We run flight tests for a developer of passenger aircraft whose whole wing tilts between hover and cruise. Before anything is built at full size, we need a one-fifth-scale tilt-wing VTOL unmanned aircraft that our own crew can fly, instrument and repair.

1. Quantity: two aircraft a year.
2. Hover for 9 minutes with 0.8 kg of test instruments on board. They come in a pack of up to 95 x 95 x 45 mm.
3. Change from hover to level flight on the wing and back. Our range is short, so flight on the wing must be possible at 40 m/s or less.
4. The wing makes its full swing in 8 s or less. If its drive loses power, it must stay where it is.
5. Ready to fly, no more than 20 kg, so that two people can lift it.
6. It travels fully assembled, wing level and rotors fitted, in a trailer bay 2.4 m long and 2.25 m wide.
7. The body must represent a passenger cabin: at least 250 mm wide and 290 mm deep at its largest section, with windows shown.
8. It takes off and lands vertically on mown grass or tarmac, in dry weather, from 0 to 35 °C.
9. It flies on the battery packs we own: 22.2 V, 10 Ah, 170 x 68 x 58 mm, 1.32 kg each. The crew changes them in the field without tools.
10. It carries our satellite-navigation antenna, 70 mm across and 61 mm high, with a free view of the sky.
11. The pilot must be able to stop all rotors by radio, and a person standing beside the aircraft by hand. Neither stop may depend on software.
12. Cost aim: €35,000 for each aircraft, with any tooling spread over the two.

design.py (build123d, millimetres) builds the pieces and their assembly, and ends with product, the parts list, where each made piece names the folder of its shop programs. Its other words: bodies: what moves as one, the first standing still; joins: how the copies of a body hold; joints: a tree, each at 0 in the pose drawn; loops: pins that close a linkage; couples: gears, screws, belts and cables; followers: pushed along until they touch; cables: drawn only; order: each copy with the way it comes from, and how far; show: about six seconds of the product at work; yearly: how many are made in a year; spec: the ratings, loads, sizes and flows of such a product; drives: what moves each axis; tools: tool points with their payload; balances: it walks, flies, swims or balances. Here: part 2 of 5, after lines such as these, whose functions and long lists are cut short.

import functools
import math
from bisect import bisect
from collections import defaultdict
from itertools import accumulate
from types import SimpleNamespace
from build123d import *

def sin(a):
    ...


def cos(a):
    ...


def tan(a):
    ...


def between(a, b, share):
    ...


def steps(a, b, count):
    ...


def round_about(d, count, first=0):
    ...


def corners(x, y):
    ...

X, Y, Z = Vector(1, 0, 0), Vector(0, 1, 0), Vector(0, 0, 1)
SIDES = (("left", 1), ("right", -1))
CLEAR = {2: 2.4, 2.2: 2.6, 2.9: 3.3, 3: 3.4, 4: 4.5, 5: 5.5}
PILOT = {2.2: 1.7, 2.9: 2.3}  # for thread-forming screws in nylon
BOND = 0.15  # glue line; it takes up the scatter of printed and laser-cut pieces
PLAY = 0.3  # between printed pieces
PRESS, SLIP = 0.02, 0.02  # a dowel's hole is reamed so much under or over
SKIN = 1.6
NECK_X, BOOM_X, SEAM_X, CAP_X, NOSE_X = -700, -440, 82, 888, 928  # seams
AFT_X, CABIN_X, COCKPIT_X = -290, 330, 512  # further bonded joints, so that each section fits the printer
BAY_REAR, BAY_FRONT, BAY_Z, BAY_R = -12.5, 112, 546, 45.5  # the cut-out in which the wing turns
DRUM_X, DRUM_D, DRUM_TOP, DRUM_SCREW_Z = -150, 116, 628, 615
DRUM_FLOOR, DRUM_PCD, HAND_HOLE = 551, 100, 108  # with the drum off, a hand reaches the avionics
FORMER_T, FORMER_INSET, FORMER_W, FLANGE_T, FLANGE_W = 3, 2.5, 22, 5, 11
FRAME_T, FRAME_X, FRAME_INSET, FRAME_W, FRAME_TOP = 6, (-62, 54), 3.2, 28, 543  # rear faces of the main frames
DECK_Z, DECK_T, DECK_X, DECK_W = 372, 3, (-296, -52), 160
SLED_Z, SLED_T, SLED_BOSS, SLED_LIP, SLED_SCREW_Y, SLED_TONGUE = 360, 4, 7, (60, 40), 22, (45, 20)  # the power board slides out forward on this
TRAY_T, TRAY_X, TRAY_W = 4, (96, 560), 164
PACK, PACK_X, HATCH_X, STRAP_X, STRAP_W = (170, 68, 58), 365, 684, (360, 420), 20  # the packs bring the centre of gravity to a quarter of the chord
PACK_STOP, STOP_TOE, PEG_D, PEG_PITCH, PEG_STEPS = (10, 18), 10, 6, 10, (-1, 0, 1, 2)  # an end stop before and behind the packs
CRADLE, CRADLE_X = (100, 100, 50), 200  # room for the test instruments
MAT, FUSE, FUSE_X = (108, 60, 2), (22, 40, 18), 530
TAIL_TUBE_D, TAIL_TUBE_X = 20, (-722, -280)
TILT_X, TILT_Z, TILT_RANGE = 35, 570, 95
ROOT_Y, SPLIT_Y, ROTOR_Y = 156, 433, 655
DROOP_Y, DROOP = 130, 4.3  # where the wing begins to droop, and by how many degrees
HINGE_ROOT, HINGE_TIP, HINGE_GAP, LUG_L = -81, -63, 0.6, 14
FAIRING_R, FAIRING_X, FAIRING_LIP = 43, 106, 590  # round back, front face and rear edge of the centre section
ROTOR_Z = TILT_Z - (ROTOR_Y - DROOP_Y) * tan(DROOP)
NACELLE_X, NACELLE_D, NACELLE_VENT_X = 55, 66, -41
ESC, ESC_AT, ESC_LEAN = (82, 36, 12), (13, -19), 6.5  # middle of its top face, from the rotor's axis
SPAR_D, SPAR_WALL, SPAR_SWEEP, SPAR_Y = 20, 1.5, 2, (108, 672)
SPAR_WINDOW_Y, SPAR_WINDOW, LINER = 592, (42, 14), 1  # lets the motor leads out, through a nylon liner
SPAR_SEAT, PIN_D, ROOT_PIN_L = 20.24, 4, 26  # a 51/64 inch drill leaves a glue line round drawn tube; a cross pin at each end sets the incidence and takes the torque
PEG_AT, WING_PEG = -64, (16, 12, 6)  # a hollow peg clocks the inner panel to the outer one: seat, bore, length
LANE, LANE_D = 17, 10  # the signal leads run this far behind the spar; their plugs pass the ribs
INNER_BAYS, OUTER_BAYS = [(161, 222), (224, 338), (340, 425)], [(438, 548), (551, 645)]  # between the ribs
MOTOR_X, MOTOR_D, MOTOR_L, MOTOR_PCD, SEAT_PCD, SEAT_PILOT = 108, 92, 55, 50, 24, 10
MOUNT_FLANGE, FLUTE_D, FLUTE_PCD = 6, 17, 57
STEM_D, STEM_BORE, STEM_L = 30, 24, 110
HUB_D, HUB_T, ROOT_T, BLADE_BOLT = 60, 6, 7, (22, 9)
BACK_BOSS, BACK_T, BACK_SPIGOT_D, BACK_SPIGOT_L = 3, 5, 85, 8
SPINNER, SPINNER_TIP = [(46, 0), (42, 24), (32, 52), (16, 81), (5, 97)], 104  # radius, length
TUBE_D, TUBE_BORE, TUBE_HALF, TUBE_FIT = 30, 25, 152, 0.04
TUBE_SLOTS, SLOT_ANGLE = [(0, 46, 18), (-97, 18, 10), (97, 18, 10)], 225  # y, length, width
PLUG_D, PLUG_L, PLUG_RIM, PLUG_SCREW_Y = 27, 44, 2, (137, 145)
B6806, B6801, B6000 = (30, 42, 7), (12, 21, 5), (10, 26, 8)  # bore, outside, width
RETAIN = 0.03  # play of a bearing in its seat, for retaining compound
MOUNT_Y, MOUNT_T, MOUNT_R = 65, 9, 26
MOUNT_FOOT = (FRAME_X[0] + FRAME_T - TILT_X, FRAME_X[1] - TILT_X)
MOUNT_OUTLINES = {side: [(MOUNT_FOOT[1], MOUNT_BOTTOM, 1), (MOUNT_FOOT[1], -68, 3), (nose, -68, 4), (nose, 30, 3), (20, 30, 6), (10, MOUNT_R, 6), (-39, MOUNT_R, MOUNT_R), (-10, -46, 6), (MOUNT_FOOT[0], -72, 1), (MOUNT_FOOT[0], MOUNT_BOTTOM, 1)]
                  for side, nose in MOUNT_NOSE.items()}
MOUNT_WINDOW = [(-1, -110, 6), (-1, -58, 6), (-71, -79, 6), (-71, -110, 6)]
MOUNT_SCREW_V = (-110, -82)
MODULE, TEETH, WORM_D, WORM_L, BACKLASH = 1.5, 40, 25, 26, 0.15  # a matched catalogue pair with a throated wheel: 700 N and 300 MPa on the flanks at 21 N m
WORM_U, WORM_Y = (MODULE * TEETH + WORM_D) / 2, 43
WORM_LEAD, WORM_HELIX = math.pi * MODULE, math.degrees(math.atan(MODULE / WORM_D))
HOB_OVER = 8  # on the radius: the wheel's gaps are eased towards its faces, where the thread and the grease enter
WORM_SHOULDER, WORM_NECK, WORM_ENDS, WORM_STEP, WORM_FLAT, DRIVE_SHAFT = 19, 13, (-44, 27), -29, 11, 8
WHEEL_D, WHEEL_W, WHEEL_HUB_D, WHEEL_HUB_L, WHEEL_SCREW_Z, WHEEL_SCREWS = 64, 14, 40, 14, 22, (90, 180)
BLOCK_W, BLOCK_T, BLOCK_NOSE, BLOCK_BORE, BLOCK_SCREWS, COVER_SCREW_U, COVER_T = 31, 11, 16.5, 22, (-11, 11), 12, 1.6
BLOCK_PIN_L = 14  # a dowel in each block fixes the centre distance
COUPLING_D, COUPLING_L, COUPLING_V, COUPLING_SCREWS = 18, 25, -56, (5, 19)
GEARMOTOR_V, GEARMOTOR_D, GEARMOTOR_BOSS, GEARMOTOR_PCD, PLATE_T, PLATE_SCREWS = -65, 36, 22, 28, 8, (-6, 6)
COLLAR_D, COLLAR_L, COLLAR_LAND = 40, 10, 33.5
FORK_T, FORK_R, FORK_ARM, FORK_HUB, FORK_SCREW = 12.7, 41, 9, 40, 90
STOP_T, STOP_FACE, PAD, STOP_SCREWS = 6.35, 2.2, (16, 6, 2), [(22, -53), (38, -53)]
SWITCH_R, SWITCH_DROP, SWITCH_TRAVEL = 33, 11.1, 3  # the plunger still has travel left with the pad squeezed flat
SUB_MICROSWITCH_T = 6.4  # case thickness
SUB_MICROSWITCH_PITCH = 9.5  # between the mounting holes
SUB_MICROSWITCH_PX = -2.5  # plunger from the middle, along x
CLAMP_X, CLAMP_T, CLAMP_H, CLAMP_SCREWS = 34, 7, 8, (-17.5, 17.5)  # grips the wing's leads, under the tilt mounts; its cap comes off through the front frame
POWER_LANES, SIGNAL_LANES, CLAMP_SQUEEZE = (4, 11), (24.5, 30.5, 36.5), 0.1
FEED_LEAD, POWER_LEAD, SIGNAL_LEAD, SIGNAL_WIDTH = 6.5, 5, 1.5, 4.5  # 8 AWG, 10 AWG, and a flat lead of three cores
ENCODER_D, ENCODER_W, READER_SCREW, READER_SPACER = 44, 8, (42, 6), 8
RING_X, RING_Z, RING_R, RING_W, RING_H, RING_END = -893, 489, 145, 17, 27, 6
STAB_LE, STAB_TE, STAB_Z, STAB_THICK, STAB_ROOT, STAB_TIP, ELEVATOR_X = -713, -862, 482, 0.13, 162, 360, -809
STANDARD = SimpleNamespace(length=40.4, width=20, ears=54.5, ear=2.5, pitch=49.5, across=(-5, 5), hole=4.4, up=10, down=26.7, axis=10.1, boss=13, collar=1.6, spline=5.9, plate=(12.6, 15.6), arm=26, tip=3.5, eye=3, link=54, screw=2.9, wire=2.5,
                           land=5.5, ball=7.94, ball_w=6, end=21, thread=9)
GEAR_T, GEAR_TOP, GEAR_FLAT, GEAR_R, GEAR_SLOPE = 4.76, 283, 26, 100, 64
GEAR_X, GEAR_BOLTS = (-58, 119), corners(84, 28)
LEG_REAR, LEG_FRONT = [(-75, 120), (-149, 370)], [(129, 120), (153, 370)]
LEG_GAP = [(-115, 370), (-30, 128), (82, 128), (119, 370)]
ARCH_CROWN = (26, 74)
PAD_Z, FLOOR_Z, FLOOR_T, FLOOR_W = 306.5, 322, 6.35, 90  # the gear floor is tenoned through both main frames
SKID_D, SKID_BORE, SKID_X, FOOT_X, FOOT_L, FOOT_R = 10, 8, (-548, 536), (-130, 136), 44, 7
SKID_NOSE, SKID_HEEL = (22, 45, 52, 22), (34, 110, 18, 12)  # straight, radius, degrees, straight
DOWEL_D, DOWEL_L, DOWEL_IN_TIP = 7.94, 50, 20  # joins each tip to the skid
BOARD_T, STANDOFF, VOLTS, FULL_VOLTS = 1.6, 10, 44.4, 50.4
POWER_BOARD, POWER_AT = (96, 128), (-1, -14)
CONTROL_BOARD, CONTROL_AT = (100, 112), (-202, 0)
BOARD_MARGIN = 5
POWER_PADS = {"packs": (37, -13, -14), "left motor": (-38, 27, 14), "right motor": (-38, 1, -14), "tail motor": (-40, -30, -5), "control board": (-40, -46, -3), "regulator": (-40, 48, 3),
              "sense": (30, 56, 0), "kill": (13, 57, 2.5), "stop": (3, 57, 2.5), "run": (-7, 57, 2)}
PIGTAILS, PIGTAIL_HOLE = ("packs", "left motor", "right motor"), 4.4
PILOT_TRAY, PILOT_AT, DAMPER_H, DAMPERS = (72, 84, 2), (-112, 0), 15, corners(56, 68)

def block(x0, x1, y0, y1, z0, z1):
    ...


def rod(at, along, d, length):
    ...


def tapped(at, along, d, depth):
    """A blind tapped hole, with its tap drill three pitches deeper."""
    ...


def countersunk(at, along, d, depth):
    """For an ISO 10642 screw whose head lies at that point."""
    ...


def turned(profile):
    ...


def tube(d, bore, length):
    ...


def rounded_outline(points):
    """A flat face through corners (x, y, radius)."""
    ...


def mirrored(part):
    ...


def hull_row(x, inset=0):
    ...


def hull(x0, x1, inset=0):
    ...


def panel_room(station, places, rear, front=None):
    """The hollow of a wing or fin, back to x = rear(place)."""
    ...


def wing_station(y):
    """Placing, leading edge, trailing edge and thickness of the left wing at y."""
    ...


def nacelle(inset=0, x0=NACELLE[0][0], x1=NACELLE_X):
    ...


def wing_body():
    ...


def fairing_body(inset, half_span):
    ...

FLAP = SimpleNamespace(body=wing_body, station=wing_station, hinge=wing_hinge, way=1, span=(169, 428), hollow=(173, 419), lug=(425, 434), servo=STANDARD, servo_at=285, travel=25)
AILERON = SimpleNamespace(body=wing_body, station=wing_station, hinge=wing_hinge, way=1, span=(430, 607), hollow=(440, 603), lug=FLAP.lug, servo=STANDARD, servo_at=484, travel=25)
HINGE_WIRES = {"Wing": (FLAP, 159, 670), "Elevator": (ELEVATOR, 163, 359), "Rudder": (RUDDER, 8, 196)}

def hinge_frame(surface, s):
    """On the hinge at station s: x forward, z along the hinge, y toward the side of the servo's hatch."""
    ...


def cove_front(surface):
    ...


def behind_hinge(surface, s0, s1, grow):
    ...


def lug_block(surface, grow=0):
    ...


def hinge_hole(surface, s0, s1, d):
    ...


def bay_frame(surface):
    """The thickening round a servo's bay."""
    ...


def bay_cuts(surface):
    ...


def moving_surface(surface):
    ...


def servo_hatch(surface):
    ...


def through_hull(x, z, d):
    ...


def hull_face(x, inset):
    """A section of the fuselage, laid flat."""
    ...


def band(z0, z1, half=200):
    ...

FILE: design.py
def former(x):
    with BuildPart() as ring:
        with BuildSketch():
            add(hull_face(x, FORMER_INSET + BOND))
            opening = hull_face(x, FORMER_W)
            if x < 0:  # a bar carries the tail tube
                add([opening & band(max(DECK_Z, hull_row(x, FORMER_W)[1] + 4), STAB_Z - 17), opening & band(STAB_Z + 17, 650)], mode=Mode.SUBTRACT)
                with Locations((0, STAB_Z)):
                    Circle(TAIL_TUBE_D / 2 + BOND, mode=Mode.SUBTRACT)
                if x == AFT_X:
                    add(band(DECK_Z, DECK_Z + DECK_T + 2, 49), mode=Mode.SUBTRACT)  # takes the end of the deck
            else:  # a bar carries the battery tray
                add([opening & band(DECK_Z, 650), opening & band(250, DECK_Z - 22)], mode=Mode.SUBTRACT)
        extrude(amount=FORMER_T)
    return ring.part


def make_boom_former():
    return former(BOOM_X)


def make_aft_former():
    return former(AFT_X)


def make_cabin_former():
    return former(CABIN_X)


def make_cockpit_former():
    return former(COCKPIT_X)


FRAME_SCREWS = [(s * (MOUNT_Y + MOUNT_T / 2), TILT_Z + v) for _, s in SIDES for v in MOUNT_SCREW_V]


def main_frame(x, top, sill, cuts):
    """sill: the lower edge of its window; cuts: its own openings."""
    with BuildPart() as frame:
        with BuildSketch():
            add(hull_face(x, FRAME_INSET + BOND))
            mortise = band(FLOOR_Z - 0.1, FLOOR_Z + FLOOR_T + 0.1, FLOOR_W / 2 + BOND)
            add([band(top, 650), band(TILT_Z - 71, 650, 104), hull_face(x, FRAME_W) & band(sill, TILT_Z - 124), mortise, *cuts], mode=Mode.SUBTRACT)
            with Locations(*FRAME_SCREWS):
                Circle(CLEAR[4] / 2, mode=Mode.SUBTRACT)
        extrude(amount=FRAME_T)
    return frame.part


SLED_SCREWS, SLED_THREAD = [(s * SLED_SCREW_Y, FLOOR_Z + FLOOR_T / 2) for _, s in SIDES], 7


def make_rear_frame():
    slots = [band(SLED_Z - 0.2, SLED_Z + SLED_T + 0.2, SLED_TONGUE[1] / 2 + PLAY).moved(Pos(X=s * SLED_TONGUE[0])) for _, s in SIDES]
    return main_frame(FRAME_X[0], FRAME_TOP, DECK_Z, [band(TILT_Z - 110, TILT_Z - 82, 48), *slots])


def make_front_frame():
    return main_frame(FRAME_X[1] + FRAME_T, TILT_Z - BAY_R, SLED_Z, [band(TILT_Z - 130, 650, MOUNT_Y - 3)])


def board_holes(size, at=(0, 0)):
    return [(at[0] + x, at[1] + y) for x, y in corners(size[0] - 2 * BOARD_MARGIN, size[1] - 2 * BOARD_MARGIN)]


def make_deck():
    (x0, x1), half = DECK_X, DECK_W / 2
    with BuildPart() as deck:
        with BuildSketch():
            add(rounded_outline([(x1, -half, 3), (x1, half, 3), (-170, half, 20), (x0, 46, 3), (x0, -46, 3), (-170, -half, 20)]))
            with Locations(*board_holes(CONTROL_BOARD, CONTROL_AT)):
                Circle(CLEAR[3] / 2, mode=Mode.SUBTRACT)
            with Locations(*[(PILOT_AT[0] + x, y) for x, y in DAMPERS]):
                Circle(CLEAR[4] / 2, mode=Mode.SUBTRACT)
            with Locations(CONTROL_AT):
                RectangleRounded(54, 60, 10, mode=Mode.SUBTRACT)
        extrude(amount=DECK_T)
    return deck.part


def make_power_sled():
    """Two tongues enter the rear frame; the lip lies on the front one and is screwed to the gear floor's tenon."""
    rear, front, top = FRAME_X[0] + FRAME_T + 0.5, FRAME_X[1] + FRAME_T, SLED_Z + SLED_T
    with BuildPart() as sled:
        with BuildSketch(Plane.XY.offset(SLED_Z)):
            with Locations(((rear + front) / 2, 0)):
                RectangleRounded(front - rear, DECK_W + 2, 3)
            with Locations(*[(rear, s * SLED_TONGUE[0]) for _, s in SIDES]):
                RectangleRounded(2 * FRAME_T + 1, SLED_TONGUE[1], 3)
            with Locations(POWER_AT):
                RectangleRounded(POWER_BOARD[0] - 26, POWER_BOARD[1] - 30, 10, mode=Mode.SUBTRACT)
        extrude(amount=SLED_T)
        chamfer(sled.faces().sort_by(Axis.X)[:2].edges().filter_by(Axis.Y), 0.6)
        add([block(front, front + SLED_T, -SLED_LIP[0] / 2, SLED_LIP[0] / 2, SLED_Z - SLED_LIP[1], top), *(rod((x, y, top), Z, 7, SLED_BOSS) for x, y in board_holes(POWER_BOARD, POWER_AT))])
        add([*(rod((x, y, SLED_Z), Z, PILOT[2.9], 20) for x, y in board_holes(POWER_BOARD, POWER_AT)), *(rod((front, y, z), X, CLEAR[3], SLED_T) for y, z in SLED_SCREWS)], mode=Mode.SUBTRACT)
        with BuildSketch(Plane.YZ.offset(front)):
            with Locations((0, SLED_Z - SLED_LIP[1] / 2 + 2)):
                RectangleRounded(SLED_LIP[0] - 22, SLED_LIP[1] - 18, 5)
        extrude(amount=SLED_T, mode=Mode.SUBTRACT)
    return sled.part


def make_pilot_tray():
    with BuildPart() as tray:
        with BuildSketch():
            RectangleRounded(*PILOT_TRAY[:2], 6)
            with Locations(*DAMPERS):
                Circle(CLEAR[4] / 2, mode=Mode.SUBTRACT)
        extrude(amount=PILOT_TRAY[2])
    return tray.part


PACK_STOP_X = [PACK_X + s * (PACK[0] + PACK_STOP[0] + 0.4) / 2 for s in (-1, 1)]


def make_battery_tray():
    with BuildPart() as tray:
        with BuildSketch():
            with Locations((sum(TRAY_X) / 2, 0)):
                RectangleRounded(TRAY_X[1] - TRAY_X[0], TRAY_W, 8)
            with Locations(*[(x, s * (PACK[1] + 2)) for x in STRAP_X for _, s in SIDES]):
                SlotOverall(STRAP_W + 30, 4, mode=Mode.SUBTRACT)  # long, so that the packs can be shifted for balance
            with Locations(*[(CRADLE_X, s * (CRADLE[1] / 2 + SKIN + 2)) for _, s in SIDES]):
                SlotOverall(STRAP_W + 6, 4, mode=Mode.SUBTRACT)
            with Locations(*[(x + k * PEG_PITCH, s * PACK[1] / 2) for x in PACK_STOP_X for k in PEG_STEPS for _, s in SIDES]):
                Circle(PEG_D / 2 + BOND, mode=Mode.SUBTRACT)
            with Locations(*[(TRAY_X[0] + 38, s * PACK[1] / 2) for _, s in SIDES], (CRADLE_X, 0)):
                RectangleRounded(54, 48, 10, mode=Mode.SUBTRACT)
        extrude(amount=TRAY_T)
    return tray.part


def make_pack_stop():
    """Two pegs in the tray take the packs' push; its toe lies under the strapped packs, which hold it down."""
    thick, high = PACK_STOP
    with BuildPart() as stop:
        with BuildSketch(Plane.YZ):
            Rectangle(2 * PACK[1], high, align=(Align.CENTER, Align.MIN))
            with Locations(*[(y, high / 2 + 1) for y in (-54, 0, 54)]):
                RectangleRounded(22, high - 8, 3, mode=Mode.SUBTRACT)
        extrude(amount=thick / 2, both=True)
        chamfer(stop.faces().sort_by(Axis.Z)[-1].edges().filter_by(Axis.Y), 2)
        add(block(0, thick / 2 + STOP_TOE, -PACK[1], PACK[1], 0, MAT[2]))
        with Locations(*[(0, s * PACK[1] / 2, 0) for _, s in SIDES]):
            add(turned([(0, 0), (0, -TRAY_T - 1), (PEG_D / 2 - 0.8, -TRAY_T - 1), (PEG_D / 2, -TRAY_T), (PEG_D / 2, 0)]))
    return stop.part


def make_payload_cradle():
    """An open box; a strap goes over what stands in it."""
    with BuildPart() as cradle:
        with BuildSketch():
            RectangleRounded(CRADLE[0] + 2 * SKIN, CRADLE[1] + 2 * SKIN, 3)
        extrude(amount=CRADLE[2])
        with BuildSketch(Plane.XY.offset(SKIN)):
            RectangleRounded(*CRADLE[:2], 1.5)
        extrude(amount=CRADLE[2], mode=Mode.SUBTRACT)
    return cradle.part


def make_pack_mat():
    """Keeps a strapped pack from sliding."""
    with BuildPart() as mat:
        with BuildSketch():
            RectangleRounded(*MAT[:2], 5)
        extrude(amount=MAT[2])
    return mat.part


def board(size, wires=()):
    with BuildPart() as bare:
        with BuildSketch():
            Rectangle(*size)
            with Locations(*board_holes(size)):
                Circle(1.6, mode=Mode.SUBTRACT)
            for x, y, pitch in wires:
                with Locations((x, y - pitch / 2), (x, y + pitch / 2)):
                    Circle(PIGTAIL_HOLE / 2, mode=Mode.SUBTRACT)
        extrude(amount=BOARD_T)
    return bare.part


def make_power_board():
    return board(POWER_BOARD, [POWER_PADS[name] for name in PIGTAILS])


def make_control_board():
    return board(CONTROL_BOARD)


DRUM_H, DRUM_WALL, LID_T = DRUM_TOP - DRUM_FLOOR, 2.4, 2
LID_SCREWS = [Vector(cos(a), sin(a), 0) for a in range(50, 360, 60)]


def make_drum():
    r, h = DRUM_D / 2, DRUM_H - LID_T
    with BuildPart() as drum:
        add(turned([(5, 0), (r - 0.8, 0), (r, 0.8), (r, h), (r - DRUM_WALL, h), (r - DRUM_WALL, 2), (5, 2)]))
        add([rod((x, y, 0), Z, CLEAR[2.9], 3) for x, y in round_about(DRUM_PCD, 3)], mode=Mode.SUBTRACT)
        add([hole for out in LID_SCREWS for hole in (rod(out * r + Z * (DRUM_SCREW_Z - DRUM_FLOOR), -out, CLEAR[2.2], 4), rod(out * (r - 1.2) + Z * (DRUM_SCREW_Z - DRUM_FLOOR), out, 4.6, 2))], mode=Mode.SUBTRACT)
    return drum.part


def make_drum_lid():
    r, inner, skirt = DRUM_D / 2, DRUM_D / 2 - DRUM_WALL - BOND, DRUM_SCREW_Z - DRUM_TOP - 4
    with BuildPart() as lid:
        add(turned([(0, -0.5), (3.5, -0.5), (3.5, 0), (r - 0.6, 0), (r, -0.6), (r, -LID_T), (inner, -LID_T), (inner, skirt + 0.8), (inner - 0.8, skirt), (inner - 4.5, skirt), (inner - 4.5, -LID_T), (0, -LID_T)]))
        add([rod(out * r + Z * (DRUM_SCREW_Z - DRUM_TOP), -out, PILOT[2.2], 9) for out in LID_SCREWS], mode=Mode.SUBTRACT)
    return lid.part


# ================================================================ landing gear
GEAR_NEUTRAL = GEAR_R + GEAR_T / 2
GEAR_BEND_END = GEAR_FLAT + GEAR_NEUTRAL * math.radians(GEAR_SLOPE)
LEG_END = LEG_REAR[-1][1]
LEG_DOWN = Vector(0, cos(GEAR_SLOPE), -sin(GEAR_SLOPE))


def gear_point(x, s, t=0):
    """Where a point of the flat blank lies once it is rolled; t is measured outward from the middle of the sheet."""
    a = math.degrees(min(max(s - GEAR_FLAT, 0), GEAR_BEND_END - GEAR_FLAT) / GEAR_NEUTRAL)
    return Vector(x, min(s, GEAR_FLAT) + (GEAR_NEUTRAL + t) * sin(a), GEAR_TOP - GEAR_T - GEAR_R + (GEAR_NEUTRAL + t) * cos(a)) + LEG_DOWN * max(s - GEAR_BEND_END, 0)


def gear_edges():
    """The rear and front edge of the blank's left half, and the arch between its legs."""
    rear = Wire([Edge.make_tangent_arc((*LEG_REAR[0], 0), Vector(*LEG_REAR[0]) - Vector(*LEG_REAR[1]), (GEAR_X[0], GEAR_FLAT, 0)), Edge.make_line(*LEG_REAR)])
    front = Wire([Edge.make_tangent_arc((*LEG_FRONT[0], 0), Vector(*LEG_FRONT[0]) - Vector(*LEG_FRONT[1]), (GEAR_X[1], GEAR_FLAT, 0)), Edge.make_line(*LEG_FRONT)])
    a, b, c, d = (Vector(*p) for p in LEG_GAP)
    arch = Wire([Edge.make_line(a, b), Edge.make_spline([b, Vector(*ARCH_CROWN), c], [b - a, d - c]), Edge.make_line(c, d)])
    return rear, front, arch


def make_gear_arch():
    def ribbon(points):
        """The part of the rolled sheet between two edges, given by rows (x from, x to, distance)."""
        return Solid.make_loft([Wire.make_polygon([gear_point(x0, s, -6), gear_point(x1, s, -6), gear_point(x1, s, 6), gear_point(x0, s, 6)]) for x0, x1, s in points])

    def crossing(edge, s, way):
        return way * max(way * p.X for p in edge.intersect(Axis((0, s, 0), X)))

    rear, front, arch = gear_edges()
    crown = arch.bounding_box().min.Y
    with BuildPart() as half:
        with BuildSketch(Plane.YZ.offset(-200)):
            with BuildLine():
                for t in (-GEAR_T / 2, GEAR_T / 2):
                    top, start, middle, end, foot = ((p.Y, p.Z) for p in (gear_point(0, s, t) for s in (0, GEAR_FLAT, (GEAR_FLAT + GEAR_BEND_END) / 2, GEAR_BEND_END, LEG_END)))
                    Line(top, start), ThreePointArc(start, middle, end), Line(end, foot)
                for s in (0, LEG_END):
                    Line(*((p.Y, p.Z) for p in (gear_point(0, s, t) for t in (-GEAR_T / 2, GEAR_T / 2))))
            make_face()
        extrude(amount=400)
        beyond = lambda a, b: between(a[0], b[0], 1 + 10 / (b[1] - a[1]))
        stations = steps(GEAR_FLAT, LEG_END, 24)
        legs = [(crossing(rear, s, -1), crossing(front, s, 1), s) for s in stations[1:-1]]
        legs = [(*GEAR_X, GEAR_FLAT), *legs, (LEG_REAR[1][0], LEG_FRONT[1][0], LEG_END), (beyond(*LEG_REAR), beyond(*LEG_FRONT), LEG_END + 10)]
        add(ribbon(legs) + block(*GEAR_X, -1, GEAR_FLAT, GEAR_TOP - GEAR_T / 2 - 6, GEAR_TOP - GEAR_T / 2 + 6), mode=Mode.INTERSECT)
        stations = [crown + (LEG_END - crown) * (k / 30) ** 2 for k in (0.5, *range(2, 30))]
        gap = [(crossing(arch, s, -1), crossing(arch, s, 1), s) for s in stations]
        add(ribbon([*gap, (beyond(*LEG_GAP[1::-1]), beyond(*LEG_GAP[2:]), LEG_END + 10)]), mode=Mode.SUBTRACT)
    with BuildPart() as gear:
        add(half.part)
        mirror(about=Plane.XZ)
        add([rod((x, y, GEAR_TOP), -Z, CLEAR[5], GEAR_T) for x, y in GEAR_BOLTS], mode=Mode.SUBTRACT)
    return gear.part


def make_saddle():
    with BuildPart() as saddle:
        add(block(*GEAR_X, -GEAR_FLAT, GEAR_FLAT, GEAR_TOP, PAD_Z + 6))
        add(hull(GEAR_X[0] - 20, GEAR_X[1] + 20, -0.03), mode=Mode.SUBTRACT)
        add([block(-30, 30, -GEAR_FLAT + 4, GEAR_FLAT - 4, GEAR_TOP, PAD_Z + 6), *(rod((x, y, GEAR_TOP), Z, CLEAR[5], 30) for x, y in GEAR_BOLTS)], mode=Mode.SUBTRACT)
    return saddle.part


def make_gear_floor():
    """Its wide ends are tenons, which put a one-skid landing into the edges of the plywood."""
    with BuildPart() as floor:
        with BuildSketch():
            with Locations(((sum(FRAME_X) + FRAME_T) / 2, 0)):
                RectangleRounded(FRAME_X[1] - FRAME_X[0] + FRAME_T, FLOOR_W, 2)
            with Locations((0, FLOOR_W / 2), (0, -FLOOR_W / 2)):
                RectangleRounded(58, 44, 15, mode=Mode.SUBTRACT)
            RectangleRounded(58, 28, 8, mode=Mode.SUBTRACT)
            with Locations(*GEAR_BOLTS):
                Circle(2.5, mode=Mode.SUBTRACT)  # M5
        extrude(amount=FLOOR_T)
        for y, z in SLED_SCREWS:
            add(tapped((FRAME_X[1] + FRAME_T, y, z - FLOOR_Z), -X, 3, SLED_THREAD), mode=Mode.SUBTRACT)
    return floor.part


def make_gear_spacer():
    """Fills the room between the belly's pad and the gear floor, under each pair of bolts."""
    with BuildPart() as spacer:
        with BuildSketch():
            RectangleRounded(18, 2 * GEAR_FLAT, 3)
            with Locations(*[(0, y) for _, y in GEAR_BOLTS[:2]]):
                Circle(CLEAR[5] / 2, mode=Mode.SUBTRACT)
        extrude(amount=FLOOR_Z - PAD_Z)
    return spacer.part


LEG_TO_SKID = (gear_point(0, LEG_END).Z - FOOT_R) / sin(GEAR_SLOPE)
SKID_Y = gear_point(0, LEG_END + LEG_TO_SKID).Y


def make_foot():
    """Round the skid, which runs along x; the leg comes in along z."""
    with BuildPart() as foot:
        with BuildSketch(Plane.YZ.offset(-FOOT_L / 2)):
            Circle(FOOT_R)
            Polygon((-FOOT_R + 0.2, 1.5), (FOOT_R - 0.2, 1.5), (GEAR_T / 2 + 1.5, LEG_TO_SKID + 12), (-GEAR_T / 2 - 1.5, LEG_TO_SKID + 12), align=None)
        extrude(amount=FOOT_L)
        chamfer(foot.faces().filter_by(Axis.X).edges(), 0.6)
        add([rod((-FOOT_L / 2, 0, 0), X, SKID_D + 2 * BOND, FOOT_L), block(2.5 - FOOT_L / 2, FOOT_L / 2 - 2.5, -GEAR_T / 2 - BOND, GEAR_T / 2 + BOND, LEG_TO_SKID, 40)], mode=Mode.SUBTRACT)
    return foot.part


def skid_tip(straight, radius, angle, end):
    with BuildPart() as tip:
        with BuildLine(Plane.XZ):
            run = Line((0, 0), (straight, 0))
            bend = JernArc(run @ 1, run % 1, radius, angle)
            Line(bend @ 1, bend @ 1 + (bend % 1) * end)
        with BuildSketch(Plane.YZ):
            Circle(SKID_D / 2)
            Circle(SKID_BORE / 2, mode=Mode.SUBTRACT)
        sweep()
    return tip.part


def make_skid_nose():
    return skid_tip(*SKID_NOSE)


def make_skid_heel():
    return skid_tip(*SKID_HEEL)


def make_skid_dowel():
    return tube(DOWEL_D, 0, DOWEL_L)


# ================================================================ tilt drive
SPAR_WAY = Vector(-tan(SPAR_SWEEP), 1, -tan(DROOP)).normalized()
SPAR_LEAN = Vector(SPAR_WAY.X, 0, SPAR_WAY.Z).normalized()  # the side of the tube toward which the spar points
SPAR_SLANT = SPAR_WAY.get_angle(Y)
TUBE_OD, ON_TUBE = TUBE_D - TUBE_FIT, TUBE_D + 0.02
WHEEL_Y, FORK_Y = WORM_Y - WHEEL_W / 2, -MOUNT_Y + 0.6
ENCODER_Y = -MOUNT_Y + STOP_T + READER_SPACER


def spar_point(y, forward=0, up=0):
    return Vector(TILT_X + forward, DROOP_Y, TILT_Z + up) + SPAR_WAY * ((y - DROOP_Y) / SPAR_WAY.Y)


def about_tilt(angle):
    """A direction square to the tilt axis: 0 is forward and 90 up."""
    return Vector(cos(angle), 0, sin(angle))


# the tube lies along y through its origin; holes are (y, the way they point out, diameter)
TUBE_HOLES = [(s * y, -SPAR_LEAN, 3.1) for y in PLUG_SCREW_Y for _, s in SIDES] + [(WHEEL_Y + WHEEL_SCREW_Z, about_tilt(-a), 5.1) for a in WHEEL_SCREWS] + [(FORK_Y + FORK_T / 2, about_tilt(FORK_SCREW), 4.1)]


def make_wing_tube():
    with BuildPart() as part:
        with BuildSketch():
            half = [(TUBE_BORE / 2, TUBE_HALF - PLUG_L), (PLUG_D / 2, TUBE_HALF - PLUG_L), (PLUG_D / 2, TUBE_HALF - 0.3), (PLUG_D / 2 + 0.3, TUBE_HALF), (TUBE_OD / 2 - 0.4, TUBE_HALF), (TUBE_OD / 2, TUBE_HALF - 0.4)]
            Polygon(*half, *[(r, -y) for r, y in half[::-1]], align=None)
        revolve(axis=Axis.Y)
        with BuildSketch(Plane(about_tilt(SLOT_ANGLE) * 5, Y, about_tilt(SLOT_ANGLE))):
            for y, length, width in TUBE_SLOTS:
                with Locations((y, 0)):
                    SlotOverall(length, width)
        extrude(amount=TUBE_D / 2, mode=Mode.SUBTRACT)
        add([rod(Y * y + out * 8, out, d, 8) for y, out, d in TUBE_HOLES], mode=Mode.SUBTRACT)
    return part.part


def grommet(length, width):
    """Lines a slot through which leads pass the tube's wall: along x, outward along z."""
    with BuildPart() as liner:
        with BuildSketch(Plane.XY.offset(8)):
            SlotOverall(length + 6, width + 5)
        extrude(amount=9)
        add(rod((-40, 0, 0), X, TUBE_D + 0.1, 80), mode=Mode.SUBTRACT)
        with BuildSketch(Plane.XY.offset(10)):
            SlotOverall(length - 2 * BOND, width - 2 * BOND)
        extrude(amount=7)
        with BuildSketch():
            SlotOverall(length - 2.4, width - 2.4)
        extrude(amount=20, mode=Mode.SUBTRACT)
        chamfer(liner.faces().sort_by(Axis.Z)[-1].inner_wires().edges(), 1)
    return liner.part


def make_tube_grommet():
    return grommet(*TUBE_SLOTS[0][1:])


def make_signal_grommet():
    return grommet(*TUBE_SLOTS[1][1:])


PLUG = [(0, -PLUG_L), (PLUG_D / 2 - 0.45, -PLUG_L), (PLUG_D / 2 - 0.03, -PLUG_L + 0.4), (PLUG_D / 2 - 0.03, 0), (TUBE_D / 2 - 0.2, 0), (TUBE_D / 2 - 0.2, PLUG_RIM), (0, PLUG_RIM)]
PLUG_BORE = Axis((0, 0, DROOP_Y - TUBE_HALF), (sin(SPAR_SLANT), 0, cos(SPAR_SLANT)))
ROLLED_OUT, ROLLED_UP = Vector(0, cos(DROOP), -sin(DROOP)), Vector(0, sin(DROOP), cos(DROOP))
PLUG_PIN = Plane((0, 0, 0), SPAR_LEAN, Y).to_local_coords(ROLLED_UP)  # the way of the left one's cross pin


def make_spar_plug_left():
    """Its slanted bore gives the wing its droop and sweep, and its cross pin the incidence."""
    with BuildPart() as plug:
        add(turned(PLUG))
        add(rod(PLUG_BORE.position - PLUG_BORE.direction * 30, PLUG_BORE.direction, SPAR_SEAT, 60), mode=Mode.SUBTRACT)
        add([rod((-PLUG_D / 2, 0, y - TUBE_HALF), X, 3, 7) for y in PLUG_SCREW_Y], mode=Mode.SUBTRACT)  # M3
        add(rod(PLUG_BORE.position - PLUG_PIN * PLUG_D, PLUG_PIN, PIN_D - PRESS, 2 * PLUG_D), mode=Mode.SUBTRACT)
    return plug.part


def make_spar_plug_right():
    return mirrored(make_spar_plug_left())


SPAR_L, SPAR_WINDOW_Z, *SPAR_PINS = ((y - SPAR_Y[0]) / SPAR_WAY.Y for y in (SPAR_Y[1], SPAR_WINDOW_Y, DROOP_Y, ROTOR_Y))
SPAR_BORE = SPAR_D - 2 * SPAR_WALL


def make_spar():
    with BuildPart() as spar:
        add(tube(SPAR_D, SPAR_BORE, SPAR_L))
        with BuildSketch(Plane((0, 0, SPAR_WINDOW_Z), Z, X)):
            SlotOverall(*SPAR_WINDOW)
        extrude(amount=SPAR_D, mode=Mode.SUBTRACT)
        add([rod((0, -SPAR_D, z), Y, PIN_D + SLIP, 2 * SPAR_D) for z in SPAR_PINS], mode=Mode.SUBTRACT)
    return spar.part


def make_spar_liner():
    """Covers the edge of the spar's window, flush outside so that the ribs pass over it."""
    length, width = (v - 2 * BOND for v in SPAR_WINDOW)
    with BuildPart() as liner:
        with BuildSketch(Plane((3, 0, 0), Z, X)):
            SlotOverall(length, width)
            SlotOverall(length - 2 * LINER, width - 2 * LINER, mode=Mode.SUBTRACT)
        extrude(amount=SPAR_D / 2)
        add(tube(SPAR_D, SPAR_BORE - 2.4, 2 * length).moved(Pos(Z=-length)), mode=Mode.INTERSECT)
    return liner.part


def make_spar_bush():
    """Covers the spar's sawn end, where the leads go in."""
    r = SPAR_BORE / 2 - BOND
    return turned([(r - LINER + 0.8, -1.5), (SPAR_D / 2 - 0.3, -1.5), (SPAR_D / 2 - 0.3, 0), (r, 0), (r, 7.6), (r - 0.4, 8), (r - LINER, 8), (r - LINER, -0.7)])


COLLAR = [(ON_TUBE / 2 + 0.3, 0), (COLLAR_LAND / 2, 0), (COLLAR_LAND / 2, 1), (COLLAR_D / 2 - 0.4, 1), (COLLAR_D / 2, 1.4), (COLLAR_D / 2, COLLAR_L - 0.4), (COLLAR_D / 2 - 0.4, COLLAR_L), (ON_TUBE / 2 + 0.3, COLLAR_L), (ON_TUBE / 2, COLLAR_L - 0.3), (ON_TUBE / 2, 0.3)]
COLLAR_SCREW_Z, COLLAR_HOLES = (COLLAR_L + 1) / 2, [(0, 3), (120, 4), (240, 4)]  # the fairing's screw, two set screws


def radial(angle):
    return Vector(cos(angle), sin(angle), 0)


def make_collar():
    with BuildPart() as collar:
        add(turned(COLLAR))
        add([rod(Z * COLLAR_SCREW_Z, radial(a), d, COLLAR_D) for a, d in COLLAR_HOLES], mode=Mode.SUBTRACT)
    return collar.part


WHEEL_L = WHEEL_W + WHEEL_HUB_L
WHEEL_BLANK = [(ON_TUBE / 2 + 0.4, 0), (WHEEL_D / 2, 0), (WHEEL_D / 2, WHEEL_W), (WHEEL_HUB_D / 2, WHEEL_W), (WHEEL_HUB_D / 2, WHEEL_L - 0.5), (WHEEL_HUB_D / 2 - 0.5, WHEEL_L), (ON_TUBE / 2 + 0.4, WHEEL_L), (ON_TUBE / 2, WHEEL_L - 0.4), (ON_TUBE / 2, 0.4)]

def make_worm_wheel():
    """Its throat and its gaps wrap round the worm, so that the flanks touch along lines."""
    pitch = MODULE * TEETH / 2
    base, root, top = pitch * cos(20), pitch - 1.25 * MODULE, WHEEL_D / 2 + 1
    involute = lambda r: math.degrees(math.tan(math.acos(min(base / r, 1))) - math.acos(min(base / r, 1)))
    half_gap = lambda r: math.degrees((math.pi * MODULE + 2 * BACKLASH) / 4 / pitch) + involute(r) - involute(pitch)
    at = lambda r, way: radial(way * half_gap(r)) * r
    flanks = [Edge.make_three_point_arc(at(top, way), at(pitch, way), at(root, way)) for way in (1, -1)]
    section, hob = Face(Wire([*flanks, *(Edge.make_line(at(r, 1), at(r, -1)) for r in (root, top))])), Axis((WORM_U + HOB_OVER, 0, 0), Y)
    gap = Solid.revolve(section.rotate(hob, -40), 80, hob).rotate(Axis.X, -WORM_HELIX).moved(Pos(Z=WHEEL_W / 2))
    with BuildPart() as wheel:
        with BuildSketch(Plane.XZ):
            Polygon(*WHEEL_BLANK, align=None)
            with Locations((WORM_U, WHEEL_W / 2)):
                Circle(WORM_D / 2 - MODULE, mode=Mode.SUBTRACT)
        revolve(axis=Axis.Z)
        add([gap.rotate(Axis.Z, a) for a in steps(0, 360, TEETH)[:-1]], mode=Mode.SUBTRACT)
        add([rod(Z * WHEEL_SCREW_Z, radial(a), 5, WHEEL_HUB_D) for a in WHEEL_SCREWS], mode=Mode.SUBTRACT)  # M5
    return wheel.part


WORM_R, WORM_ROOT, JOURNAL = WORM_D / 2 + MODULE, WORM_D / 2 - 1.25 * MODULE, B6000[0] / 2 - 0.01
WORM_GROOVE = WORM_LEAD / 2 + BACKLASH - 2.5 * MODULE * tan(20)  # width at the root


def worm_blank():
    half = [(WORM_R, WORM_L / 2), (WORM_NECK / 2 + 1, WORM_L / 2), (WORM_NECK / 2, WORM_L / 2 + 1), (WORM_NECK / 2, WORM_SHOULDER), (JOURNAL, WORM_SHOULDER)]
    (low, high), stub = WORM_ENDS, DRIVE_SHAFT / 2
    below = [(0, low), (stub - 0.5, low), (stub, low + 0.5), (stub, WORM_STEP), (JOURNAL - 0.5, WORM_STEP), (JOURNAL, WORM_STEP + 0.5)]
    return [*below, *((r, -z) for r, z in half[::-1]), *half, (JOURNAL, high - 0.5), (JOURNAL - 0.5, high), (0, high)]


def make_worm():
    flare = (WORM_R + 0.3 - WORM_ROOT) * tan(20)
    section = Face(Wire.make_polygon([(WORM_ROOT, 0, -WORM_GROOVE / 2), (WORM_R + 0.3, 0, -WORM_GROOVE / 2 - flare), (WORM_R + 0.3, 0, WORM_GROOVE / 2 + flare), (WORM_ROOT, 0, WORM_GROOVE / 2)]))
    turn = Solid.sweep(section, Edge.make_helix(WORM_LEAD, WORM_LEAD, WORM_ROOT), is_frenet=True)
    with BuildPart() as worm:
        add(turned(worm_blank()).rotate(Axis.Z, 90))
        for k in range(-4, 4):
            add(turn.moved(Pos(Z=k * WORM_LEAD)), mode=Mode.SUBTRACT)
        add(block(DRIVE_SHAFT / 2 - 1, DRIVE_SHAFT, -5, 5, WORM_ENDS[0], WORM_ENDS[0] + WORM_FLAT), mode=Mode.SUBTRACT)
    return worm.part


def sleeve(d, bore, length, edge=0.4):
    return [(bore / 2 + edge, 0), (d / 2 - edge, 0), (d / 2, edge), (d / 2, length - edge), (d / 2 - edge, length), (bore / 2 + edge, length), (bore / 2, length - edge), (bore / 2, edge)]


COUPLING = sleeve(COUPLING_D, DRIVE_SHAFT + 0.02, COUPLING_L)


def make_coupling():
    with BuildPart() as coupling:
        add(turned(COUPLING))
        add([rod(Z * z, X, 4, COUPLING_D) for z in COUPLING_SCREWS], mode=Mode.SUBTRACT)  # M4
    return coupling.part


BLOCK_REACH = MOUNT_Y - WORM_Y  # from the worm's axis to the mount
BLOCK_OUTLINE = [(BLOCK_W / 2, -BLOCK_NOSE, 1), (BLOCK_W / 2, BLOCK_REACH, 1), (-BLOCK_W / 2, BLOCK_REACH, 1), (-BLOCK_W / 2, -BLOCK_NOSE, 1)]
BLOCK_TAPS = [((u, BLOCK_REACH, -BLOCK_T / 2), -Y, 4, 8.5) for u in BLOCK_SCREWS] + [((COVER_SCREW_U, -BLOCK_NOSE, -BLOCK_T / 2), Y, 3, 4.5)]
BLOCK_PIN = ((0, BLOCK_REACH, -BLOCK_T / 2), -Y, PIN_D + SLIP, BLOCK_PIN_L - MOUNT_T + 1)


def seat(d, depth, at=(0, 0, 0), along=-Z):
    """A bearing seat with its lead-in."""
    return [rod(at, along, d, depth), Solid.make_cone(d / 2 + 0.4, d / 2, 0.4, Plane(at, z_dir=along))]


def make_worm_block():
    with BuildPart() as part:
        extrude(rounded_outline(BLOCK_OUTLINE), amount=BLOCK_T, dir=-Z)
        add([*seat(B6000[1] + RETAIN, B6000[2]), rod((0, 0, 0), -Z, BLOCK_BORE, BLOCK_T), rod(*BLOCK_PIN), *(hole for tap in BLOCK_TAPS for hole in tapped(*tap))], mode=Mode.SUBTRACT)
    return part.part


PLATE_OUTLINE = [(GEARMOTOR_D / 2, -GEARMOTOR_D / 2, 8), (GEARMOTOR_D / 2, BLOCK_REACH, 1), (-GEARMOTOR_D / 2, BLOCK_REACH, 1), (-GEARMOTOR_D / 2, -GEARMOTOR_D / 2, 8)]
PLATE_TAPS = [((u, BLOCK_REACH, -PLATE_T / 2), -Y, 4, 8.5) for u in PLATE_SCREWS]


def make_gearmotor_plate():
    with BuildPart() as plate:
        extrude(rounded_outline(PLATE_OUTLINE), amount=PLATE_T, dir=-Z)
        add([rod((0, 0, 0), -Z, GEARMOTOR_BOSS + 0.1, PLATE_T), *(rod((x, y, 0), -Z, CLEAR[3], PLATE_T) for x, y in round_about(GEARMOTOR_PCD, 4, 45))], mode=Mode.SUBTRACT)
        add([hole for tap in PLATE_TAPS for hole in tapped(*tap)], mode=Mode.SUBTRACT)
    return plate.part


BLOCK_V = WORM_SHOULDER + BLOCK_T / 2
DRIVE_SCREWS = [(WORM_U + u, v) for v, row in ((BLOCK_V, BLOCK_SCREWS), (-BLOCK_V, BLOCK_SCREWS), (GEARMOTOR_V + PLATE_T / 2, PLATE_SCREWS)) for u in row]
DRIVE_PINS, MOUNT_BORE = [(WORM_U, s * BLOCK_V) for s in (1, -1)], 38.5


def mount_taps(side):
    return [((side * -u, v, -MOUNT_T / 2), X * (side * way), 4, 11) for u, way in zip(MOUNT_FOOT, (-1, 1)) for v in MOUNT_SCREW_V]


def tilt_mount(side, *holes):
    """Seen from outboard, with its outer face at z = 0: forward is -x on the left one and +x on the right one."""
    with BuildPart() as mount:
        with BuildSketch():
            add(rounded_outline([(side * -u, v, r) for u, v, r in MOUNT_OUTLINES[side]][::-side]))
            add(rounded_outline([(side * -u, v, r) for u, v, r in MOUNT_WINDOW][::-side]), mode=Mode.SUBTRACT)
            Circle(MOUNT_BORE / 2, mode=Mode.SUBTRACT)
            for places, d in holes:
                with Locations(*[(side * -u, v) for u, v in places]):
                    Circle(d / 2, mode=Mode.SUBTRACT)
        extrude(amount=MOUNT_T, dir=-Z)
        add([*seat(B6806[1] + RETAIN, B6806[2]), *(hole for tap in mount_taps(side) for hole in tapped(*tap))], mode=Mode.SUBTRACT)
    return mount.part


def make_tilt_mount_left():
    return tilt_mount(1, (DRIVE_SCREWS, CLEAR[4]), (DRIVE_PINS, PIN_D - PRESS))


def make_tilt_mount_right():
    return tilt_mount(-1, (STOP_SCREWS, 4))  # M4


def make_grease_cover():
    """About the worm's axis."""
    v = WORM_SHOULDER + BLOCK_T
    with BuildPart() as cover:
        with BuildSketch(Plane.XY.offset(-v)):
            Polygon((-BLOCK_W / 2, -BLOCK_NOSE), (-BLOCK_W / 2, -BLOCK_NOSE - COVER_T), (BLOCK_W / 2 + 0.2 + COVER_T, -BLOCK_NOSE - COVER_T), (BLOCK_W / 2 + 0.2 + COVER_T, BLOCK_REACH - 1), (BLOCK_W / 2 + 0.2, BLOCK_REACH - 1), (BLOCK_W / 2 + 0.2, -BLOCK_NOSE), align=None)
        extrude(amount=2 * v)
        add([rod((-s * COVER_SCREW_U, -BLOCK_NOSE, s * BLOCK_V), -Y, CLEAR[3], 2) for s in (1, -1)], mode=Mode.SUBTRACT)
    return cover.part


# where each tappet screw enters the back of its arm, and the way to its switch
TAPPET_Z = FORK_Y + MOUNT_Y - STOP_T - SUB_MICROSWITCH_T / 2
TAPPETS = [(radial(a) * (SWITCH_R + s * SUB_MICROSWITCH_PX) + radial(a + s * 90) * FORK_ARM + Z * TAPPET_Z, radial(a - s * 90)) for a, s in ((0, 1), (270 - TILT_RANGE, -1))]


def make_stop_fork():
    """x forward, y up; one arm meets the lower stop, the other the upper one."""
    with BuildPart() as fork:
        with BuildSketch():
            Circle(FORK_HUB / 2)
            Rectangle(FORK_R, FORK_ARM, align=Align.MIN)
            with Locations(Rot(Z=270 - TILT_RANGE)):
                Rectangle(FORK_R - 1, FORK_ARM, align=(Align.MIN, Align.MAX))
            Circle(ON_TUBE / 2, mode=Mode.SUBTRACT)
        extrude(amount=-FORK_T)
        add([rod(Z * (-FORK_T / 2), radial(FORK_SCREW), 4, FORK_HUB), *(rod(at, along, 3, FORK_ARM) for at, along in TAPPETS)], mode=Mode.SUBTRACT)  # M4 and M3
    return fork.part


def lead_clamp(way, half, screw):
    """One half, from the parting face along way; its top is at z = 0."""
    with BuildPart() as bar:
        with BuildSketch():
            Rectangle(CLAMP_T, 2 * half, align=(Align.MIN if way > 0 else Align.MAX, Align.CENTER))
            with Locations(*[(0, s * y) for y in POWER_LANES for _, s in SIDES]):
                Circle(POWER_LEAD * (1 - CLAMP_SQUEEZE) / 2, mode=Mode.SUBTRACT)
            with Locations(*[(0, s * y) for y in SIGNAL_LANES for _, s in SIDES]):
                Rectangle(SIGNAL_LEAD * (1 - CLAMP_SQUEEZE), SIGNAL_WIDTH + PLAY, mode=Mode.SUBTRACT)
        extrude(amount=-CLAMP_H)
        add([rod((0, y, -CLAMP_H / 2), X * way, screw, CLAMP_T) for y in CLAMP_SCREWS], mode=Mode.SUBTRACT)
    return bar.part


def make_lead_clamp():
    return lead_clamp(-1, MOUNT_Y + MOUNT_T, PILOT[2.9])


def make_lead_clamp_cap():
    return lead_clamp(1, SIGNAL_LANES[-1] + SIGNAL_WIDTH, CLEAR[3])


SWITCHES = [Pos(SWITCH_R, -SWITCH_DROP), Pos(SWITCH_DROP, -SWITCH_R) * Rot(Z=90)]
SWITCH_SCREWS = [tuple((place * Pos(s * SUB_MICROSWITCH_PITCH / 2, 0)).position)[:2] for place in SWITCHES for s in (1, -1)]
READER_SCREWS = [tuple(radial(315) * READER_SCREW[0] + radial(45) * (s * READER_SCREW[1]))[:2] for s in (1, -1)]


def make_stop_block():
    """x forward and y up from the tilt axis."""
    with BuildPart() as stop:
        with BuildSketch():
            add(rounded_outline([(STOP_FACE, -STOP_FACE, 0), (STOP_FACE, -46, 2), (15, -60, 3), (45, -60, 3), (45, -STOP_FACE, 1)]))
            Circle(FORK_HUB / 2 + 2, mode=Mode.SUBTRACT)
            for places, d in ((STOP_SCREWS, CLEAR[4]), (SWITCH_SCREWS, 2), (READER_SCREWS, 3)):  # the last two are tapped M2 and M3
                with Locations(*places):
                    Circle(d / 2, mode=Mode.SUBTRACT)
        extrude(amount=-STOP_T)
    return stop.part


def make_stop_pad():
    with BuildPart() as pad:
        with BuildSketch():
            RectangleRounded(*PAD[:2], 0.5)
        extrude(amount=PAD[2])
    return pad.part


# ================================================================ wing
FAIRING_SCREW_Y, FAIRING_SCREW_Z = MOUNT_Y + MOUNT_T + COLLAR_SCREW_Z, TILT_Z + COLLAR_D / 2 + 4


def make_fairing():
    saddles = [block(TILT_X - 10, TILT_X + 10, s * FAIRING_SCREW_Y - 4, s * FAIRING_SCREW_Y + 4, TILT_Z, 650) - through_hull(TILT_X, TILT_Z, COLLAR_D) for _, s in SIDES]  # sit on the collars
    with BuildPart() as fairing:
        add(fairing_body(0, ROOT_Y - PLAY))
        add(fairing_body(SKIN, ROOT_Y - 2) - saddles, mode=Mode.SUBTRACT)
        add([block(-20, FAIRING_X - 4, -112, 112, 500, TILT_Z - 6), block(-20, TILT_X - 20, -100, 100, 500, FAIRING_LIP)], mode=Mode.SUBTRACT)  # open over the drive
        add([through_hull(TILT_X, TILT_Z, TUBE_D + 2 * PLAY), block(TILT_X - 25, TILT_X + TUBE_D / 2 + PLAY, -ROOT_Y, ROOT_Y, 500, TILT_Z + 3)], mode=Mode.SUBTRACT)  # drops over the tube
        add([hole for _, s in SIDES for hole in (rod((TILT_X, s * FAIRING_SCREW_Y, TILT_Z), Z, CLEAR[3], 40), rod((TILT_X, s * FAIRING_SCREW_Y, FAIRING_SCREW_Z), Z, 6, 20))], mode=Mode.SUBTRACT)
    return fairing.part


def rib_holes(y0, y1, lightening):
    """The spar's bore, the way for the signal leads, and holes (distance ahead of the spar, diameter)."""
    return [rod(spar_point(y0, ahead), SPAR_WAY, d, y1 - y0) for ahead, d in ((0, SPAR_D + 2 * BOND), (-LANE, LANE_D), *lightening)]


def make_inner_wing_left():
    with BuildPart() as wing:
        add(wing_body() & block(-200, 200, ROOT_Y - 1, SPLIT_Y, 400, 700))
        add([panel_room(wing_station, ys, cove_front(FLAP)) - bay_frame(FLAP) for ys in INNER_BAYS], mode=Mode.SUBTRACT)
        add(behind_hinge(FLAP, FLAP.span[0] - 1, SPLIT_Y + 8, HINGE_GAP) - lug_block(FLAP), mode=Mode.SUBTRACT)
        add([hole - bay_frame(FLAP) for hole in rib_holes(ROOT_Y - 5, SPLIT_Y + 8, [(-38, 18), (PEG_AT, WING_PEG[0])])[2:]], mode=Mode.SUBTRACT)
        add([*rib_holes(ROOT_Y - 5, SPLIT_Y + 8, [(26, 16)]), hinge_hole(FLAP, HINGE_WIRES["Wing"][1], SPLIT_Y + 5, STANDARD.wire + 2 * BOND)], mode=Mode.SUBTRACT)
        add(bay_cuts(FLAP), mode=Mode.SUBTRACT)
    return wing.part


ESC_PLACE = Pos(ESC_AT[0], ROTOR_Y, ROTOR_Z + ESC_AT[1]) * Rot(Y=ESC_LEAN)
ESC_SCREWS = corners(ESC[0] - 8, ESC[1] - 8)


def make_outer_wing_left():
    with BuildPart() as room:
        add(nacelle(SKIN, -105, NACELLE_X - 9))
        add(panel_room(wing_station, OUTER_BAYS[1], cove_front(AILERON)) - block(NACELLE_X - 10, 200, ROTOR_Y - 45, 700, 400, 700))
        add(ESC_PLACE * block(-ESC[0] / 2 - 2, -ESC[0] / 2 + 8, -40, 40, -30, 7), mode=Mode.SUBTRACT)  # seat of the controller's rear end
    with BuildPart() as wing:
        add(wing_body() & block(-200, 200, SPLIT_Y, ROTOR_Y + 1, 400, 700))
        add([nacelle(), rod(spar_point(SPLIT_Y + 2, PEG_AT), -SPAR_WAY, WING_PEG[0] - 2 * BOND, WING_PEG[2] + 2)])
        add([panel_room(wing_station, OUTER_BAYS[0], cove_front(AILERON)) - bay_frame(AILERON), room.part], mode=Mode.SUBTRACT)
        add(behind_hinge(AILERON, SPLIT_Y - 12, AILERON.span[1] + 1, HINGE_GAP), mode=Mode.SUBTRACT)
        add([*rib_holes(SPLIT_Y - 10, OUTER_BAYS[1][0] + 5, [(22, 13), (-38, 16), (PEG_AT, WING_PEG[1])]), hinge_hole(AILERON, AILERON.span[1], ROTOR_Y, STANDARD.wire + 2 * BOND), hinge_hole(AILERON, ROTOR_Y, ROTOR_Y + 30, 6)], mode=Mode.SUBTRACT)
        add(bay_cuts(AILERON), mode=Mode.SUBTRACT)
        holes = [rod((NACELLE_X, ROTOR_Y, ROTOR_Z), -X, STEM_D + 2 * BOND, 12), block(NACELLE_X - 12, NACELLE_X + 1, ROTOR_Y - 8, ROTOR_Y + 8, ROTOR_Z + 18, ROTOR_Z + 27), rod((NACELLE_VENT_X, ROTOR_Y, ROTOR_Z), Z, 4, 40)]
        holes += [ESC_PLACE * block(-ESC[0] / 2 - PLAY, ESC[0] / 2 + 4, -ESC[1] / 2 - PLAY, ESC[1] / 2 + PLAY, -30, 0), *(ESC_PLACE * rod((x, y, 0), Z, PILOT[2.2], 6.5) for x, y in ESC_SCREWS)]
        add(holes, mode=Mode.SUBTRACT)
    return wing.part


def make_inner_wing_right():
    return mirrored(make_inner_wing_left())


def make_outer_wing_right():
    return mirrored(make_outer_wing_left())


def make_flap_left():
    return moving_surface(FLAP)


def make_flap_right():
    return mirrored(make_flap_left())


def make_aileron_left():
    return moving_surface(AILERON)


def make_aileron_right():
    return mirrored(make_aileron_left())


def make_flap_hatch_left():
    return servo_hatch(FLAP)


def make_flap_hatch_right():
    return mirrored(make_flap_hatch_left())


def make_aileron_hatch_left():
    return servo_hatch(AILERON)


def make_aileron_hatch_right():
    return mirrored(make_aileron_hatch_left())


def hinge_wire_size(name):
    surface, s0, s1 = HINGE_WIRES[name]
    return surface.servo.wire, round((hinge_frame(surface, s1).origin - hinge_frame(surface, s0).origin).length)


def hinge_wire(name):
    d, length = hinge_wire_size(name)
    return tube(d, 0, length)


def make_wing_hinge_wire():
    return hinge_wire("Wing")


# ================================================================ proprotors
MOTOR_MOUNT = [(STEM_BORE / 2, -STEM_L), (STEM_D / 2 - 0.6, -STEM_L), (STEM_D / 2, 0.6 - STEM_L), (STEM_D / 2, -MOUNT_FLANGE - 1), (STEM_D / 2 + 1, -MOUNT_FLANGE), (NACELLE_D / 2, -MOUNT_FLANGE), (NACELLE_D / 2, -0.4), (NACELLE_D / 2 - 0.4, 0), (STEM_BORE / 2, 0)]
STEM_HOLE = Axis((0, 0, spar_point(ROTOR_Y).X - MOTOR_X), (math.sqrt(1 - SPAR_WAY.X ** 2), 0, SPAR_WAY.X))


def make_motor_mount():
    """z forward from the motor's seat; the spar passes along x."""
    with BuildPart() as mount:
        add(turned(MOTOR_MOUNT))
        add([rod(STEM_HOLE.position - STEM_HOLE.direction * 20, STEM_HOLE.direction, SPAR_SEAT, 40), rod(STEM_HOLE.position - Y * 20, Y, PIN_D - PRESS, 40)], mode=Mode.SUBTRACT)
        add([rod((x, y, 0), -Z, CLEAR[4], MOUNT_FLANGE) for x, y in round_about(MOTOR_PCD, 4, 45)], mode=Mode.SUBTRACT)
    return mount.part


SLEEVE_L = MOTOR_X - MOUNT_FLANGE - NACELLE_X


def make_mount_sleeve():
    """z forward from the nacelle, x up; four flutes lead the key to the motor's screws."""
    with BuildPart() as part:
        for inset, z, mode in ((0, 0, Mode.ADD), (SKIN, 2, Mode.SUBTRACT)):
            with BuildSketch(Plane.XY.offset(z)):
                Circle(NACELLE_D / 2 - inset)
                with Locations(*round_about(FLUTE_PCD, 4, 45)):
                    Circle(FLUTE_D / 2 + inset, mode=Mode.SUBTRACT)
            extrude(amount=SLEEVE_L, mode=mode)
        add([rod((0, 0, 0), Z, STEM_D + 2 * BOND, 2), block(18, 28, -8.5, 8.5, 0, 2)], mode=Mode.SUBTRACT)
        with BuildSketch(Plane((26, 0, 26), Z, X)):  # the motor's leads come out here
            RectangleRounded(14, 15, 2.5)
        extrude(amount=10, mode=Mode.SUBTRACT)
    return part.part


HUB = sleeve(HUB_D, SEAT_PILOT + 0.03, HUB_T)
BLADE_BOLTS = [tuple(radial(a) * BLADE_BOLT[0] + radial(a + 90) * (s * BLADE_BOLT[1]))[:2] for a in (0, 120, 240) for s in (1, -1)]
SEAT_SCREWS = round_about(SEAT_PCD, 4, 45)


def make_rotor_hub():
    with BuildPart() as hub:
        add(turned(HUB))
        add([*(hole for x, y in SEAT_SCREWS for hole in countersunk((x, y, HUB_T), -Z, 4, HUB_T)), *(rod((x, y, 0), Z, 4, HUB_T) for x, y in BLADE_BOLTS)], mode=Mode.SUBTRACT)  # M4
    return hub.part


BACK_FACE, BACK_WEB = BACK_BOSS + BACK_T, BACK_BOSS + 2.5
SPINNER_SCREW_Z, SPINNER_SCREWS = BACK_FACE + BACK_SPIGOT_L / 2, (60, 180, 300)
BACKPLATE = [(SEAT_PILOT / 2 + 0.015, 0), (HUB_D / 2, 0), (HUB_D / 2, BACK_BOSS), (MOTOR_D / 2 - 0.5, BACK_BOSS), (MOTOR_D / 2, BACK_BOSS + 0.5), (MOTOR_D / 2, BACK_FACE), (BACK_SPIGOT_D / 2, BACK_FACE), (BACK_SPIGOT_D / 2, BACK_FACE + BACK_SPIGOT_L - 0.6),
             (BACK_SPIGOT_D / 2 - 0.6, BACK_FACE + BACK_SPIGOT_L), (BACK_SPIGOT_D / 2 - 4, BACK_FACE + BACK_SPIGOT_L), (BACK_SPIGOT_D / 2 - 4, BACK_WEB), (SEAT_PILOT / 2 + 0.015, BACK_WEB)]


def make_backplate():
    with BuildPart() as plate:
        add(turned(BACKPLATE))
        add([*(rod((x, y, 0), Z, CLEAR[4], BACK_WEB) for x, y in BLADE_BOLTS), *(rod(Z * SPINNER_SCREW_Z, radial(a), 3, MOTOR_D) for a in SPINNER_SCREWS)], mode=Mode.SUBTRACT)  # M3
    return plate.part


SPINNER_SCREW_R = SPINNER[0][0] - 0.8


def make_spinner():
    bore, (r, z) = BACK_SPIGOT_D / 2 + BOND, SPINNER[-1]
    with BuildPart() as spinner:
        with BuildSketch(Plane.XZ):
            with BuildLine():
                Spline(*SPINNER)
                Polyline((r, z), (r - 0.8, z), (r - 0.8, z + 0.5), (0.5, SPINNER_TIP), (0, SPINNER_TIP), (0, z - 4), (r - 0.2, z - 4))
                Spline((r - 0.2, z - 4), *[(a - SKIN * 1.1, b) for a, b in SPINNER[-2:0:-1]], (bore, BACK_SPIGOT_L + 5))
                Polyline((bore, BACK_SPIGOT_L + 5), (bore, 0), SPINNER[0])
            make_face()
        revolve(axis=Axis.Z)
        for a in SPINNER_SCREWS:
            at = radial(a) * SPINNER_SCREW_R + Z * (BACK_SPIGOT_L / 2)
            add([*countersunk(at, -radial(a), 3, 5), rod(at, radial(a), 6.72, 2)], mode=Mode.SUBTRACT)
    return spinner.part


# ================================================================ tail
def ring_body(inset, arc=360):
    """Its section is an oval of four arcs."""
    w, h, end = RING_W / 2 - inset, RING_H / 2 - inset, RING_END - inset
    flank = (w * w + (h - end) ** 2 - end * end) / (2 * (w - end))
    x, z = (flank - w) * end / (flank - end), (h - end) * flank / (flank - end)
    with BuildPart() as ring:
        with BuildSketch(Plane((RING_X, 0, RING_Z), radial((360 - arc) / 2), radial((360 - arc) / 2 - 90))):
            with BuildLine():
                for s in (1, -1):
                    ThreePointArc((RING_R + s * x, -z), (RING_R + s * w, 0), (RING_R + s * x, z))
                    ThreePointArc((RING_R - x, s * z), (RING_R, s * h), (RING_R + x, s * z))
            make_face()
        revolve(axis=Axis((RING_X, 0, 0), Z), revolution_arc=arc)
    return ring.part
